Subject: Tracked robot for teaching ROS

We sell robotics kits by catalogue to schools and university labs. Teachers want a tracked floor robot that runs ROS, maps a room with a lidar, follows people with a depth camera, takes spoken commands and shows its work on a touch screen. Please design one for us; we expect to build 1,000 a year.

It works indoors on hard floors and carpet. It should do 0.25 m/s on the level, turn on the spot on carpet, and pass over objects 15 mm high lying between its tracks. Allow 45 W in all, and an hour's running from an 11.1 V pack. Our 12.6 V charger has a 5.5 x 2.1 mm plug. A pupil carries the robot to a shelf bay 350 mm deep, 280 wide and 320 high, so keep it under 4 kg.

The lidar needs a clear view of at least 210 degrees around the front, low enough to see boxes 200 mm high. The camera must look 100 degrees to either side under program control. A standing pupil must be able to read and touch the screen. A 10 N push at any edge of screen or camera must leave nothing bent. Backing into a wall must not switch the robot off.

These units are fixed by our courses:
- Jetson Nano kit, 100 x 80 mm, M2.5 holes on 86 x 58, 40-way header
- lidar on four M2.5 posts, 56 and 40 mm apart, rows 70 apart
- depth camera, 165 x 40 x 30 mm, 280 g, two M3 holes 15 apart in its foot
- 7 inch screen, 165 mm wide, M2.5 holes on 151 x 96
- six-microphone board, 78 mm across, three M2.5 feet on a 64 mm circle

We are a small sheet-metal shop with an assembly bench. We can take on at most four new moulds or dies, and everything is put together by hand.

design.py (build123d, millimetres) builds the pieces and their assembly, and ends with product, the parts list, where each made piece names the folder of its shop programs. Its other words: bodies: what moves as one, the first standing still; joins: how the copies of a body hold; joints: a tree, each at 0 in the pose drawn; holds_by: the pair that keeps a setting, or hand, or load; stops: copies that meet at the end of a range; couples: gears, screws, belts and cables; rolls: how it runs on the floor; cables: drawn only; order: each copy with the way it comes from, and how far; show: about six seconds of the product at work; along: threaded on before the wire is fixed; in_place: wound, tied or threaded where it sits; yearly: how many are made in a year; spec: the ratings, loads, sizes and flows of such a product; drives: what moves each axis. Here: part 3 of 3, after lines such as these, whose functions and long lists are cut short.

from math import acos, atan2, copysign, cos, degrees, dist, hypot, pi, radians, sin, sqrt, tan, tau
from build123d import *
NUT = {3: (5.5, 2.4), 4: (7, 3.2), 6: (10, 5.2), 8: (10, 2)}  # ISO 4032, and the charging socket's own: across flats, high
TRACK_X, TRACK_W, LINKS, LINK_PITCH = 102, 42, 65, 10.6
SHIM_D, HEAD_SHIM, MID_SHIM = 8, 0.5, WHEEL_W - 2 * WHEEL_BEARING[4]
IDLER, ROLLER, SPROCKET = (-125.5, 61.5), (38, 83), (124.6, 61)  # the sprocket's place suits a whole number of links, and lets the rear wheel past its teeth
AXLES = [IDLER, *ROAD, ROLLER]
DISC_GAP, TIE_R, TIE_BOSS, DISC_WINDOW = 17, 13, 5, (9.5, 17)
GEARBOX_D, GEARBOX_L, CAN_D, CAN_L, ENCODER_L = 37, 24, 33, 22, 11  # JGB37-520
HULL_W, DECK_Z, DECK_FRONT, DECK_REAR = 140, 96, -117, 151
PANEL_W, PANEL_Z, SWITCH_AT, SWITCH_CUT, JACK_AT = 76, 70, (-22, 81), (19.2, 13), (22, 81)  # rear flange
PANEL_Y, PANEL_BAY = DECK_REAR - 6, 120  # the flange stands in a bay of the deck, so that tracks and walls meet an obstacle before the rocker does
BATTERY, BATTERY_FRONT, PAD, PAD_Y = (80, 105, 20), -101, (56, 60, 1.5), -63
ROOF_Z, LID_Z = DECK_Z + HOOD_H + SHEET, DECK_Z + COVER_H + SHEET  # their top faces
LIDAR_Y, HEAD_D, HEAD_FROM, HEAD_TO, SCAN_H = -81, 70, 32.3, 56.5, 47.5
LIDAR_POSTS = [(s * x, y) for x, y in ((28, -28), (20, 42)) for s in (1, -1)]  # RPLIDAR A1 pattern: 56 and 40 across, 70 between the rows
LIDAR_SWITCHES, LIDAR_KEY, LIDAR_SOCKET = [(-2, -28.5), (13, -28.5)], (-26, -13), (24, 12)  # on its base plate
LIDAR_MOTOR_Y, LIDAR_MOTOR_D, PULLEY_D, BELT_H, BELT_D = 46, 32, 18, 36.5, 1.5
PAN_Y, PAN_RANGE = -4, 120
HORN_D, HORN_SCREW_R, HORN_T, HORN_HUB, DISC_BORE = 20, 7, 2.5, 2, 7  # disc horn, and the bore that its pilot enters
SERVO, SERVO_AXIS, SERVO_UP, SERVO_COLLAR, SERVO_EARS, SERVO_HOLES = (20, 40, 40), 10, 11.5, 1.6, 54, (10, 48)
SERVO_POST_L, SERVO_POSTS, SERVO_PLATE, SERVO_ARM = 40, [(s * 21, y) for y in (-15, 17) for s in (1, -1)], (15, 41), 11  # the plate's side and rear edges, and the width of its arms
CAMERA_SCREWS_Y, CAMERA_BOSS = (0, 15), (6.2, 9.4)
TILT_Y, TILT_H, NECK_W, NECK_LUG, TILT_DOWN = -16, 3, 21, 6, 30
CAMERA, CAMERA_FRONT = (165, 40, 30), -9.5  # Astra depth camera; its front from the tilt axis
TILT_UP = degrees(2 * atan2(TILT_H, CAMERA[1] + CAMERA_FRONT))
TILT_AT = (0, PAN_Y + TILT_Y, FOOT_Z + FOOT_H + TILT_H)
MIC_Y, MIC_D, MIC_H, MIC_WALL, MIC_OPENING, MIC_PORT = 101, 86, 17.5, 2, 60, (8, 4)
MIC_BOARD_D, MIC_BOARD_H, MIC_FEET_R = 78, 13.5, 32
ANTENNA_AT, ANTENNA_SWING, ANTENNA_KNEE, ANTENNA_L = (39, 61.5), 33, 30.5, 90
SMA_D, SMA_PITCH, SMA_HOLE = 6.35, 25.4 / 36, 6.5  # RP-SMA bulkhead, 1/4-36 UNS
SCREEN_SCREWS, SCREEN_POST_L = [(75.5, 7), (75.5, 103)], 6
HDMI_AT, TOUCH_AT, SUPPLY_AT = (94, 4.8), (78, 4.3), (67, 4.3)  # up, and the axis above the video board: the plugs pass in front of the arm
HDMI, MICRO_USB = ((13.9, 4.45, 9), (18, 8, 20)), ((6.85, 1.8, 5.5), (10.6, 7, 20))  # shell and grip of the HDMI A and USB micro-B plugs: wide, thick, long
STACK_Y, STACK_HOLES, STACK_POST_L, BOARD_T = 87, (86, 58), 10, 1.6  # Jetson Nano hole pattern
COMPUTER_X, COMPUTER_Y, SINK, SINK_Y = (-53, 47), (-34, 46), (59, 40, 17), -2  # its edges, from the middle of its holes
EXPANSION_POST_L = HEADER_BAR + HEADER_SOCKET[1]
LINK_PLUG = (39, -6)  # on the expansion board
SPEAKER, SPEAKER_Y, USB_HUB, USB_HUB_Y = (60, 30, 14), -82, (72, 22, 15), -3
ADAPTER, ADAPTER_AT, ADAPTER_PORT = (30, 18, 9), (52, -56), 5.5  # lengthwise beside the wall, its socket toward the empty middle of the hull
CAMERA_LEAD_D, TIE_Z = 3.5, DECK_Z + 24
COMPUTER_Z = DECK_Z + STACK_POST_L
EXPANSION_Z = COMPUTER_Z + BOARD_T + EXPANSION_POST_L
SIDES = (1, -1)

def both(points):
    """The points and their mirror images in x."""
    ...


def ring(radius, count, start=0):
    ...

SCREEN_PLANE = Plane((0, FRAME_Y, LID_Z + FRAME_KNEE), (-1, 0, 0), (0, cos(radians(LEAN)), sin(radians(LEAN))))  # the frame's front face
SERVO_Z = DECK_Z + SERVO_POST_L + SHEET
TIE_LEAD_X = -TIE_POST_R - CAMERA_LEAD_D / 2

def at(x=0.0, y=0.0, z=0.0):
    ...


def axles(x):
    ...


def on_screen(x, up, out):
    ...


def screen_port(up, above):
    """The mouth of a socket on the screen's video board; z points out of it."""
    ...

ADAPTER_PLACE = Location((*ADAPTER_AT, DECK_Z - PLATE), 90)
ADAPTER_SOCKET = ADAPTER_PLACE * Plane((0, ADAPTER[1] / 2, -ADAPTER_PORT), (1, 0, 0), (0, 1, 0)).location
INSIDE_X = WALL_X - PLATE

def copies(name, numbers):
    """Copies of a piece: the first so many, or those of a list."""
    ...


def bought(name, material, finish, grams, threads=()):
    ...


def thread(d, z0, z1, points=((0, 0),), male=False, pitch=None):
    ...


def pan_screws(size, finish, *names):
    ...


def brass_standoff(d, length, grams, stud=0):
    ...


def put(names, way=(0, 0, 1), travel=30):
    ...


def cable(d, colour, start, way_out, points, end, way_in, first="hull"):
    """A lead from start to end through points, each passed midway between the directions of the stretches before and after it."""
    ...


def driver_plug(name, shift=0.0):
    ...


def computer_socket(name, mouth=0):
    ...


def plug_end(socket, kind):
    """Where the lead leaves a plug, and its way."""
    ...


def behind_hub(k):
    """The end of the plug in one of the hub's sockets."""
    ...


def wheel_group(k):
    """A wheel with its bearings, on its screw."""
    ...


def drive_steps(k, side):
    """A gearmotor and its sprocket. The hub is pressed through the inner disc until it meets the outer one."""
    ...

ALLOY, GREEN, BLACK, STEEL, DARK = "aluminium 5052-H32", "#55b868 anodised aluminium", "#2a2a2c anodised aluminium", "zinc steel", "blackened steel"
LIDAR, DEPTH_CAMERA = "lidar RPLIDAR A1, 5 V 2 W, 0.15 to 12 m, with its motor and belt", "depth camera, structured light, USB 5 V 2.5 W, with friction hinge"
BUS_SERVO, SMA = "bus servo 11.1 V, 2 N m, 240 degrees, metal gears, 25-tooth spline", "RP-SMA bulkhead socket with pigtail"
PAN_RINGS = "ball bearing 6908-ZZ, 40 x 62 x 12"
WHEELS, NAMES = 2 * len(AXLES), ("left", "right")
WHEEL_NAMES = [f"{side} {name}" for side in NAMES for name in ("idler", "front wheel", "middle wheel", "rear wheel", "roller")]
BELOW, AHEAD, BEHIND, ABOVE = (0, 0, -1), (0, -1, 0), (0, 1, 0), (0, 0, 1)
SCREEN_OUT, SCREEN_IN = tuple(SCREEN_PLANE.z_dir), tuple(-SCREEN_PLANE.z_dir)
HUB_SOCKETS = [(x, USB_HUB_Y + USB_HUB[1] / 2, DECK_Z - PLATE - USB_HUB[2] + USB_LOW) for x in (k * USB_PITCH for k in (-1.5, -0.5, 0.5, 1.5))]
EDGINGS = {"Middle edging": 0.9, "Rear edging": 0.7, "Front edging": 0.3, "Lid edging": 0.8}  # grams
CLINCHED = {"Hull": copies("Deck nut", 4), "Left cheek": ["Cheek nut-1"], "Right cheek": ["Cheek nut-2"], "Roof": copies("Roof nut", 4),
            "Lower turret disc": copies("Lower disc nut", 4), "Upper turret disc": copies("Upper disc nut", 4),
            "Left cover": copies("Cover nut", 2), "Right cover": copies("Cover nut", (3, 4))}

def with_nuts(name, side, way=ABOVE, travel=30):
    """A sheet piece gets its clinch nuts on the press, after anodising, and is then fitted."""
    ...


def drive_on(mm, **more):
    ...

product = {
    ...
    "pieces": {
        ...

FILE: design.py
        "Bearing sleeve": bought(f"bearing shim 6 x {SHIM_D} x {MID_SHIM}", "steel", "steel", 0.2),
        "Head shim": bought(f"bearing shim 6 x {SHIM_D} x {HEAD_SHIM}", "steel", "steel", 0.1),
        "Pan bearing outer ring": bought(PAN_RINGS, "bearing steel", "steel", 68), "Pan bearing inner ring": bought(PAN_RINGS, "bearing steel", "steel", 42),
        "Pan servo": bought(BUS_SERVO, "PA6", "black plastic", 52),
        "Servo output": bought(BUS_SERVO, "steel", "steel", 1.9),
        "Servo horn": bought("aluminium disc horn, 25 teeth, 4 x M3 on 14", "aluminium", "aluminium", 2.1, thread(3, 0, -HORN_T, ring(HORN_SCREW_R, 4))),
        "Lidar frame": bought(LIDAR, "ABS", "#303032 plastic", 70, thread(2.5, 0, 7, LIDAR_POSTS)), "Lidar head": bought(LIDAR, "ABS", "#303032 plastic", 70),
        "Lidar motor": bought(LIDAR, "steel", STEEL, 28), "Lidar pulley": bought(LIDAR, "acetal (POM)", "black plastic", 1.5), "Lidar belt": bought(LIDAR, "rubber", "black rubber", 0.5),
        "Camera foot": bought(DEPTH_CAMERA, "ABS", "#363638 plastic", 60, thread(3, 0, 7, [(0, y) for y in CAMERA_SCREWS_Y])),
        "Camera body": bought(DEPTH_CAMERA, "ABS", "#363638 plastic", 220), "Camera lens": bought(DEPTH_CAMERA, "glass", "#7a7c84 plastic", 0.6),
        "Screen": bought("touch screen 7 inch, 1024 x 600, HDMI and USB, 5 V 2.5 W", "glass", "#1c1c1e plastic", 240, thread(2.5, 0, 5, both(SCREEN_SCREWS))),
        "Computer": bought("Jetson Nano developer kit, 5 V 10 W, with heat sink, fan and Wi-Fi card", "FR4", "#38383a plastic", 150),
        "Microphone array": bought("six-microphone array, USB 5 V 1 W", "FR4", "black plastic", 25, thread(2.5, 0, 7, ring(MIC_FEET_R, 3, -90))),
        "Speaker": bought("USB speaker with sound adapter, 5 V 2 W", "ABS", "black plastic", 22),
        "USB hub": bought("USB hub, three ports and uplink, with a 5 V 2 A supply inlet", "ABS", "black plastic", 18), "Lidar adapter": bought("USB serial adapter of the lidar, 5 V", "ABS", "black plastic", 4),
        "Header socket": bought("socket strip, 2 x 20 ways at 2.54, 8.5 high", "PBT-GF30", "black plastic", 1.7),
        "Video plug": bought("slim HDMI plug, type A, moulded on its lead", "PVC", "black plastic", 5),
        **{name: bought("USB plug, micro-B, moulded on its lead", "PVC", "black plastic", 1.6) for name in ("Touch plug", "Lidar plug")},
        "Antenna": bought("hinged Wi-Fi antenna, RP-SMA", "TPE", "#262628 plastic", 8, thread(SMA_D, 4.2, 10.5, pitch=SMA_PITCH)),
        "Antenna socket": bought(SMA, "brass", "brass", 3, thread(SMA_D, 0, 10, male=True, pitch=SMA_PITCH)), "Antenna nut": bought("RP-SMA panel nut", "brass", "brass", 0.9, thread(SMA_D, 0, 4, pitch=SMA_PITCH)),
        "Battery": bought("lithium battery 11.1 V 6000 mAh, with protection board and thermistor", "lithium cell", "#1e1e20 plastic", 330),
        "Battery pad": bought(f"self-adhesive hook-and-loop tape {PAD[0]} x {PAD[1]}", "fabric", "black fabric", 1.5),
        "Main switch": {"bought": "SWITCH rocker", "finish": "black plastic", "grams": 4}, "Charge socket": {"bought": "JACK 5.5x2.1", "grams": 3},
        "Socket nut": bought("panel nut M8 x 1", "brass", "steel", 0.6, thread(8, 0, NUT[8][1])),

        "Sprocket standoff": brass_standoff(3, DISC_GAP, 2.8), "Servo standoff": brass_standoff(3, SERVO_POST_L, 8.7, 6), "Screen standoff": brass_standoff(2.5, SCREEN_POST_L, 1, 4),
        "Stack standoff": brass_standoff(2.5, STACK_POST_L, 1.7, 6), "Driver standoff": brass_standoff(2.5, STACK_POST_L, 1.4),
        "Expansion standoff": brass_standoff(2.5, EXPANSION_POST_L, 1.85, 6), "Key standoff": brass_standoff(2.5, DISC_GAP, 2.4),
        **pan_screws("M2.5x4", DARK, "Unit screw"), **pan_screws("M2.5x5", DARK, "Nose screw", "Tray screw", "Bracket screw"), **pan_screws("M2.5x5", STEEL, "Screen screw"),
        **pan_screws("M2.5x6", STEEL, "Driver screw", "Expansion screw", "Array screw"), **pan_screws("M2.5x8", STEEL, "Lidar screw"),
        **pan_screws("M2.5x6", DARK, "Inner key screw", "Outer key screw"),
        **pan_screws("M3x4", DARK, "Horn screw"), **pan_screws("M3x5", DARK, "Motor screw", "Case screw", "Base screw"),
        **pan_screws("M3x6", DARK, "Inner disc screw", "Outer disc screw", "Servo plate screw", "Cover screw", "Rear cheek screw", "Frame screw"),
        **pan_screws("M3x8", DARK, "Hub screw", "Camera screw"), **pan_screws("M3x8", STEEL, "Front cheek screw", "Roof screw", "Lid screw"),
        **pan_screws("M3x10", DARK, "Servo screw"), **pan_screws("M3x18", STEEL, "Retainer screw", "Turret screw"),
        **pan_screws("M4x10", STEEL, "Arm screw"), **pan_screws("M6x45", STEEL, "Axle screw"),
        "Set screw": {"bought": "ISO4026 M3x4"}, "Servo nut": {"bought": "ISO10511 M3"},
        "Arm nut": {"bought": "ISO10511 M4"}, "Axle nut": {"bought": "ISO7040 M6", "finish": STEEL},
        **{name: {"bought": "CLINCH M3"} for name in ("Deck nut", "Cheek nut", "Roof nut", "Lower disc nut", "Upper disc nut", "Cover nut")},
        **{name: bought("grommet strip, U section, cut to length", "rubber", "black rubber", grams) for name, grams in EDGINGS.items()},
        "Cable tie": bought("nylon cable tie, 2.5 wide, drawn round post and lead", "PA6", "black plastic", 0.1),
    },
    "bodies": {
        "hull": ["Hull-1"],
        **{f"{side} sprocket": [f"{name}-{k}" for name in ("Motor shaft", "Sprocket hub", "Inner sprocket disc", "Outer sprocket disc", "Hub screw", "Key standoff", "Inner key screw", "Outer key screw")]
           + [copy for name in ("Sprocket standoff", "Inner disc screw", "Outer disc screw", "Set screw") for copy in copies(name, (2 * k - 1, 2 * k))] for k, side in enumerate(NAMES, 1)},
        **{name: [f"Wheel-{k}", *copies("Wheel bearing outer ring", (k, k + WHEELS))] for k, name in enumerate(WHEEL_NAMES, 1)},
        "turret": ["Servo output-1", "Servo horn-1", "Lower turret disc-1", "Pan bearing inner ring-1", "Upper turret disc-1", "Camera base-1", "Camera bracket-1", "Camera foot-1",
                   *copies("Horn screw", 4), *copies("Turret screw", 4), *copies("Base screw", 4), *copies("Bracket screw", 4), *copies("Camera screw", 2),
                   *copies("Lower disc nut", 4), *copies("Upper disc nut", 4)],
        "camera": ["Camera body-1", *copies("Camera lens", 3)],
        "lidar head": ["Lidar head-1"],
        "lidar pulley": ["Lidar pulley-1"],
    },
    "joins": [*([f"Wheel bearing outer ring-{n}", f"Wheel-{k}", "press"] for k in range(1, WHEELS + 1) for n in (k, k + WHEELS)),
              *([copy, f"{name}-1", "press"] for name, nuts in CLINCHED.items() for copy in nuts),
              ["Battery pad-1", "Battery tray-1", "glue"], ["Battery-1", "Battery pad-1", "glue"],  # the pad is a hook tape and a loop tape, which peel apart
              *([f"Sprocket hub-{k}", f"Inner sprocket disc-{k}", "press"] for k in (1, 2)), ["Header socket-1", "Expansion board-1", "solder"],
              ["Video plug-1", "Screen-1", "press"], ["Touch plug-1", "Screen-1", "press"], ["Lidar plug-1", "Lidar adapter-1", "press"],
              ["Main switch-1", "Hull-1", "snap"], ["Cable tie-1", "Servo standoff-4", "tie"]],
    "joints": [
        *({"name": f"{name} sprocket", "type": "hinge", "on": "hull", "moves": f"{name} sprocket", "at": [s * TRACK_X, *SPROCKET], "axis": [1, 0, 0]} for name, s in zip(NAMES, SIDES)),
        *({"name": name, "type": "hinge", "on": "hull", "moves": name, "at": list(place.position), "axis": [1, 0, 0]} for name, place in zip(WHEEL_NAMES, axles(TRACK_X))),
        {"name": "pan", "type": "hinge", "on": "hull", "moves": "turret", "at": [0, PAN_Y, ROOF_Z], "axis": [0, 0, 1], "range": [-PAN_RANGE, PAN_RANGE]},
        {"name": "tilt", "type": "hinge", "on": "turret", "moves": "camera", "at": list(TILT_AT), "axis": [1, 0, 0], "range": [-TILT_UP, TILT_DOWN], "holds_by": ["Camera foot-1", "Camera body-1"]},
        {"name": "lidar", "type": "hinge", "on": "hull", "moves": "lidar head", "at": [0, LIDAR_Y, DECK_Z + SCAN_H], "axis": [0, 0, 1]},
        {"name": "lidar pulley", "type": "hinge", "on": "hull", "moves": "lidar pulley", "at": [0, LIDAR_Y + LIDAR_MOTOR_Y, DECK_Z + BELT_H], "axis": [0, 0, 1]},
    ],
    "stops": [{"joint": "tilt", "at": angle, "between": ["Camera body-1", "Camera foot-1"]} for angle in (-TILT_UP, TILT_DOWN)],
    "couples": [
        *({"follows": name, "drive": f"{name.split()[0]} sprocket", "between": [f"Wheel-{k + 1}", f"{disc} sprocket disc-{k // len(AXLES) + 1}"], "belt": f"Track chain-{k // len(AXLES) + 1}"}
          for k, (name, disc) in enumerate(zip(WHEEL_NAMES, ["Outer", "Inner"] * len(AXLES)))),
        {"follows": "lidar pulley", "drive": "lidar", "between": ["Lidar pulley-1", "Lidar head-1"], "belt": "Lidar belt-1"},
    ],
    "drives": [
        *({"joint": f"{name} sprocket", "by": [f"Gear motor-{k}", f"Motor shaft-{k}"], "rated": 0.35, "peak": 0.88, "speed": 610} for k, name in enumerate(NAMES, 1)),  # 0.32 m/s at 11.1 V; the peak is at the bridges' limit
        {"joint": "pan", "by": ["Pan servo-1", "Servo output-1"], "rated": 0.65, "peak": 2, "speed": 330},
        {"joint": "lidar", "by": ["Lidar motor-1", "Lidar pulley-1"], "rated": 0.004, "peak": 0.015, "speed": 3600},
    ],
    "rolls": {"along": list(AHEAD), "wheels": []},

    # Rails: battery 11.1 V (9.6 to 12.6), 10 A blade fuse, main switch -> both H-bridges (1.9 A each at most), the servo port (2 A) and the 5 V converter.
    #        The socket for the 12.6 V, 2 A charger joins ahead of the switch, through a resettable fuse, a cut-off above 13.2 V and a diode. 3.3 V, 0.1 A -> controller and encoders.
    #        5 V, 5 A -> computer (with microphones and screen, 2.7 A) and the hub's own inlet (lidar, camera and speaker, 1.3 A).
    #        Each supply lead has a plug of its own family: battery XT30, switch VH, charger XH, computer Micro-Fit, hub PH.
    # Gearmotors: one DRV8871 and a resettable fuse each; a six-way lead carries motor, encoder supply and both channels. Pan servo: three-way bus lead from the driver board.
    # Lidar: seven-way lead to its adapter, which drives its motor; adapter, camera and speaker -> hub -> computer. Fan: header of the computer.
    # Microphones and touch: USB of the computer; video: HDMI. The plugs at the computer are angled ones, which stay inside the tracks' length.
    # Driver board <- serial lead <- expansion board, which sits on the computer's header.
    # There is no stop button or brake: the main switch cuts all drives, and the controller stops the motors when commands cease.
    "cables": [
        *(cable(2.2, colour, (28 - s * 2.5, BATTERY_FRONT + BATTERY[1], 52), BEHIND, [(31 - s * 2.5, 42, 55)], driver_plug("battery", -s * 2.5), ABOVE) for s, colour in zip(SIDES, ("red", "black"))),
        *(cable(2.2, "red", driver_plug("switch", s * 2.5), BELOW, [(s * 2.5, 80, 62), (s * 2.5 - 18, 104, 66), (SWITCH_AT[0] + s * 3.5, 117, 74)], (SWITCH_AT[0] + s * 3.5, PANEL_Y - 17, SWITCH_AT[1]), BEHIND) for s in SIDES),
        *(cable(1.4, colour, driver_plug("charger", -s * 1.25), BELOW, [(34 - s, 88, 66), (24 - s, 116, 74)], (JACK_AT[0] - s * 1.5, PANEL_Y - 13, JACK_AT[1]), BEHIND) for s, colour in zip(SIDES, ("red", "black"))),
        *(cable(3, "black", driver_plug(f"{name} motor"), BELOW, [(s * 15, 98, 56), (s * 3.5, 111, 43)], (s * (INSIDE_X - GEARBOX_L - CAN_L - 10.5), SPROCKET[0], 42.5), (s, 0.3, 0)) for name, s in zip(NAMES, SIDES)),
        cable(3, "black", driver_plug("five volts"), BELOW, [(-20, 78, 58), (2, 108, 64), (8, 125, 78), (12, 128, 94), (22, 139, 101), (38, 151, 106)], computer_socket("supply"), AHEAD),
        cable(2.5, "black", (0, PAN_Y + SERVO[1] - SERVO_AXIS, SERVO_Z - 22), BEHIND, [(-10, 41, 105), (-16, 46, 82), (-12, 52, 66)], driver_plug("servo"), ABOVE),
        cable(2.5, "black", (LINK_PLUG[0], STACK_Y + LINK_PLUG[1], EXPANSION_Z + BOARD_T + 5), ABOVE, [(37, 71, 132), (33, 53, 122), (32, 44, 104), (35, 45, 80), (42, 68, 62)], driver_plug("host"), ABOVE),
        cable(2.5, "black", (LIDAR_SOCKET[0] + 3, LIDAR_Y + LIDAR_SOCKET[1], DECK_Z + 5), (1, 0, 0), [(38, -59, 103), (35, -38, 98), (37, -34, 82), (49, -46, 72)],
              (ADAPTER_PLACE * at(0, -ADAPTER[1] / 4, -ADAPTER[2])).position, ABOVE),
        cable(2.5, "black", *plug_end(ADAPTER_SOCKET, MICRO_USB), [(10, -46, 83), (8.5, -16, 73), (8.5, 32, 68), (8.5, 46, 76), behind_hub(2)], HUB_SOCKETS[2], AHEAD),
        cable(2.5, "black", (0, SPEAKER_Y + SPEAKER[1] / 2, DECK_Z - 9), BEHIND, [(2, -46, 76), (18, -10, 68), (23, 32, 68), (24, 46, 76), behind_hub(3)], HUB_SOCKETS[3], AHEAD),
        cable(2.5, "black", driver_plug("hub supply"), BELOW, [(-41, 68, 66), (-42, 30, 74), (-50, 6, 81)], (-USB_HUB[0] / 2, USB_HUB_Y, HUB_SOCKETS[0][2]), (1, 0, 0)),
        cable(3, "black", HUB_SOCKETS[1], BEHIND, [behind_hub(1), (-6, 48, 72), (-5, 64, 55), (-3, 104, 57), (0, 125, 77), (1, 128, 94), (2, 139, 100), (3, 151, 105)], computer_socket("usb 1"), AHEAD),
        cable(CAMERA_LEAD_D, "black", (0, TILT_AT[1] + CAMERA_FRONT + CAMERA[1], TILT_AT[2] + 12), BEHIND,  # the loop is long enough for the whole pan
              [(-10, 45, 232), (-36, 60, 222), (-44, 46, 200), (-32, 46, 166), (-31, 30, 146), (SERVO_POSTS[-1][0] + TIE_LEAD_X, PAN_Y + SERVO_POSTS[-1][1], TIE_Z), (-26, 31, 106), (-25.5, 45, 95), behind_hub(0)],
              HUB_SOCKETS[0], AHEAD, "camera"),
        cable(3, "black", (0, MIC_Y + 4, LID_Z + MIC_BOARD_H - 7), BELOW, [(2, 114, 142), (3, 140, 134), (3.5, 149, 126)], computer_socket("usb 1", 1), AHEAD),
        *(cable(3, "black", *plug_end(screen_port(*port), kind), [on_screen(x, port[0] - 14, out).position, on_screen(x, 12, out).position, (6 - x, y, 172), *way], computer_socket(*socket), AHEAD)
          for port, kind, x, out, y, way, socket in ((HDMI_AT, HDMI, 79, -3, 151, [(-40, 152, 143), (10, 152, 133), (22, 149, 119)], ("video",)),
                                                     (TOUCH_AT, MICRO_USB, 74, -2, 149, [(-42, 150, 137), (-19, 150, 124)], ("usb 2", 1)))),
        *(cable(1.1, "black", (s * ANTENNA_AT[0], ANTENNA_AT[1], LID_Z - 8), BELOW, [(s * 32, 57, 142), (s * 18, 54, 122)], (s * 15, STACK_Y + SINK_Y - SINK[1] / 2 - 1.5, COMPUTER_Z + 5), BEHIND) for s in SIDES),
    ],
    "order": [
        {"put": ["Hull-1"]}, put(CLINCHED["Hull"], BELOW, 5), {"put": ["Middle edging-1", "Rear edging-1", "Front edging-1"], "in_place": "wound"},
        put(copies("Stack standoff", 4)), put(copies("Stack standoff", (5, 6)) + copies("Driver standoff", 2), BELOW),
        put(["Speaker-1", "USB hub-1", "Lidar adapter-1"], BELOW, 80), put(copies("Unit screw", 6), BELOW), put("Lidar plug-1", (-1, 0, 0)),
        put(["Main switch-1", "Charge socket-1"], BEHIND), put("Socket nut-1", AHEAD, 14), put(copies("Servo standoff", 4)),
        put(["Lidar frame-1", "Lidar head-1", "Lidar motor-1", "Lidar pulley-1", "Lidar belt-1"], travel=60), put(copies("Lidar screw", 4), BELOW),
        *(step for k, side in enumerate(SIDES, 1) for step in drive_steps(k, side)),
        put("Nose-1", AHEAD, 40), put(copies("Nose screw", 3), (1, 0, 0)), put(copies("Nose screw", (4, 5, 6)), (-1, 0, 0)),
        {"group": "battery", "steps": [{"put": ["Battery tray-1"]}, put("Battery pad-1"), put("Battery-1")]}, put("@battery", BELOW, 60),
        put(copies("Tray screw", 2), (1, 0, 0)), put(copies("Tray screw", (3, 4)), (-1, 0, 0)),
        *(step for k in range(1, WHEELS + 1) for step in wheel_group(k)),
        {"put": ["Driver board-1"], "path": [[0, 0, -3], [0, -18, 0], [0, 0, -80]]}, put(copies("Driver screw", 4), BELOW, 80),
        put("Computer-1", travel=80), put(copies("Expansion standoff", 4)),
        {"group": "expansion", "steps": [{"put": ["Expansion board-1"]}, put("Header socket-1", BELOW)]}, put("@expansion", travel=60), put(copies("Expansion screw", 4)),
        {"group": "servo", "steps": [{"put": ["Servo plate-1"]}, put(["Pan servo-1", "Servo output-1"], travel=45), put(copies("Servo screw", 4)), put(copies("Servo nut", 4), BELOW)]},
        put("@servo", travel=45), put(copies("Servo plate screw", 4)), {"put": ["Cable tie-1"], "in_place": "tied"},
        *with_nuts("Left cheek", ABOVE, (1, 0, 0.5), 60), *with_nuts("Right cheek", ABOVE, (-1, 0, 0.5), 60),
        put(copies("Front cheek screw", 2), travel=10), put(copies("Rear cheek screw", 2), BELOW, 80),
        # The turret is built on the roof. Lowered onto the servo's spline, it finds its own place before the roof is screwed down.
        {"group": "turret", "steps": [{"put": ["Roof-1"]}, put(CLINCHED["Roof"], BELOW, 5), put(["Pan bearing outer ring-1", "Pan bearing inner ring-1"]), put("Bearing retainer-1"),
                                      put(copies("Retainer screw", 4)), *with_nuts("Lower turret disc", BELOW, BELOW), put("Servo horn-1", BELOW), put(copies("Horn screw", 4)),
                                      *with_nuts("Upper turret disc", BELOW), put(copies("Turret screw", 4)), put("Camera base-1"), put(copies("Base screw", 4))]},
        put("@turret"), put(copies("Roof screw", 4)),
        {"group": "camera", "steps": [{"put": ["Camera bracket-1"]}, put(["Camera foot-1", "Camera body-1", *copies("Camera lens", 3)]), put(copies("Camera screw", 2), BELOW)]},
        put("@camera"), put(copies("Bracket screw", 2), (1, 0, 0)), put(copies("Bracket screw", (3, 4)), (-1, 0, 0)),
        {"group": "cover", "steps": [
            {"put": ["Cover lid-1"]}, {"put": ["Lid edging-1"], "in_place": "wound"}, put("Microphone array-1"), put(copies("Array screw", 3), BELOW),
            put("Microphone case-1"), put(copies("Case screw", 4)), put(copies("Antenna socket", 2), BELOW), put(copies("Antenna nut", 2)),
            *with_nuts("Left cover", ABOVE, BELOW), *with_nuts("Right cover", ABOVE, BELOW), put(copies("Lid screw", 4)), put(copies("Antenna", 2)),
            {"group": "screen mount", "steps": [
                {"put": ["Screen frame-1"]}, put(copies("Screen arm", 2), SCREEN_OUT), put(copies("Arm screw", 4), SCREEN_IN, 80), put(copies("Arm nut", 4), SCREEN_OUT),
                {"group": "screen", "steps": [{"put": ["Screen-1"]}, put(copies("Screen standoff", 4), SCREEN_IN)]}, put("@screen", SCREEN_OUT), put(copies("Screen screw", 4), SCREEN_IN, 80)]},
            put("@screen mount", BEHIND, 100), put(copies("Frame screw", 4), BELOW, 80)]},
        put("@cover", travel=100), put(copies("Cover screw", 4), BELOW, 80),
        {"put": ["Video plug-1", "Touch plug-1"], "path": [[-12, 0, 0], list(-8 * SCREEN_PLANE.z_dir), [-80, 0, 0]]},
        {"put": copies("Track chain", 2), "in_place": "wound"},
    ],
    "show": [
        {"move": drive_on(220, lidar=720), "seconds": 1.8, "steady": True},
        {"move": {"pan": 90, "lidar": 1080}, "seconds": 1},
        {"move": {"pan": -90, "lidar": 1620}, "seconds": 1.5},
        {"move": {"pan": 0, "tilt": 20, "lidar": 1980}, "seconds": 1},
        {"move": drive_on(0, lidar=2520, tilt=0), "seconds": 1.5, "steady": True},
    ],
    "spec": {"size": [310, 246, None], "grams": 2900, "volts": 11.1, "watts": 45, "run_hours": 1},
}
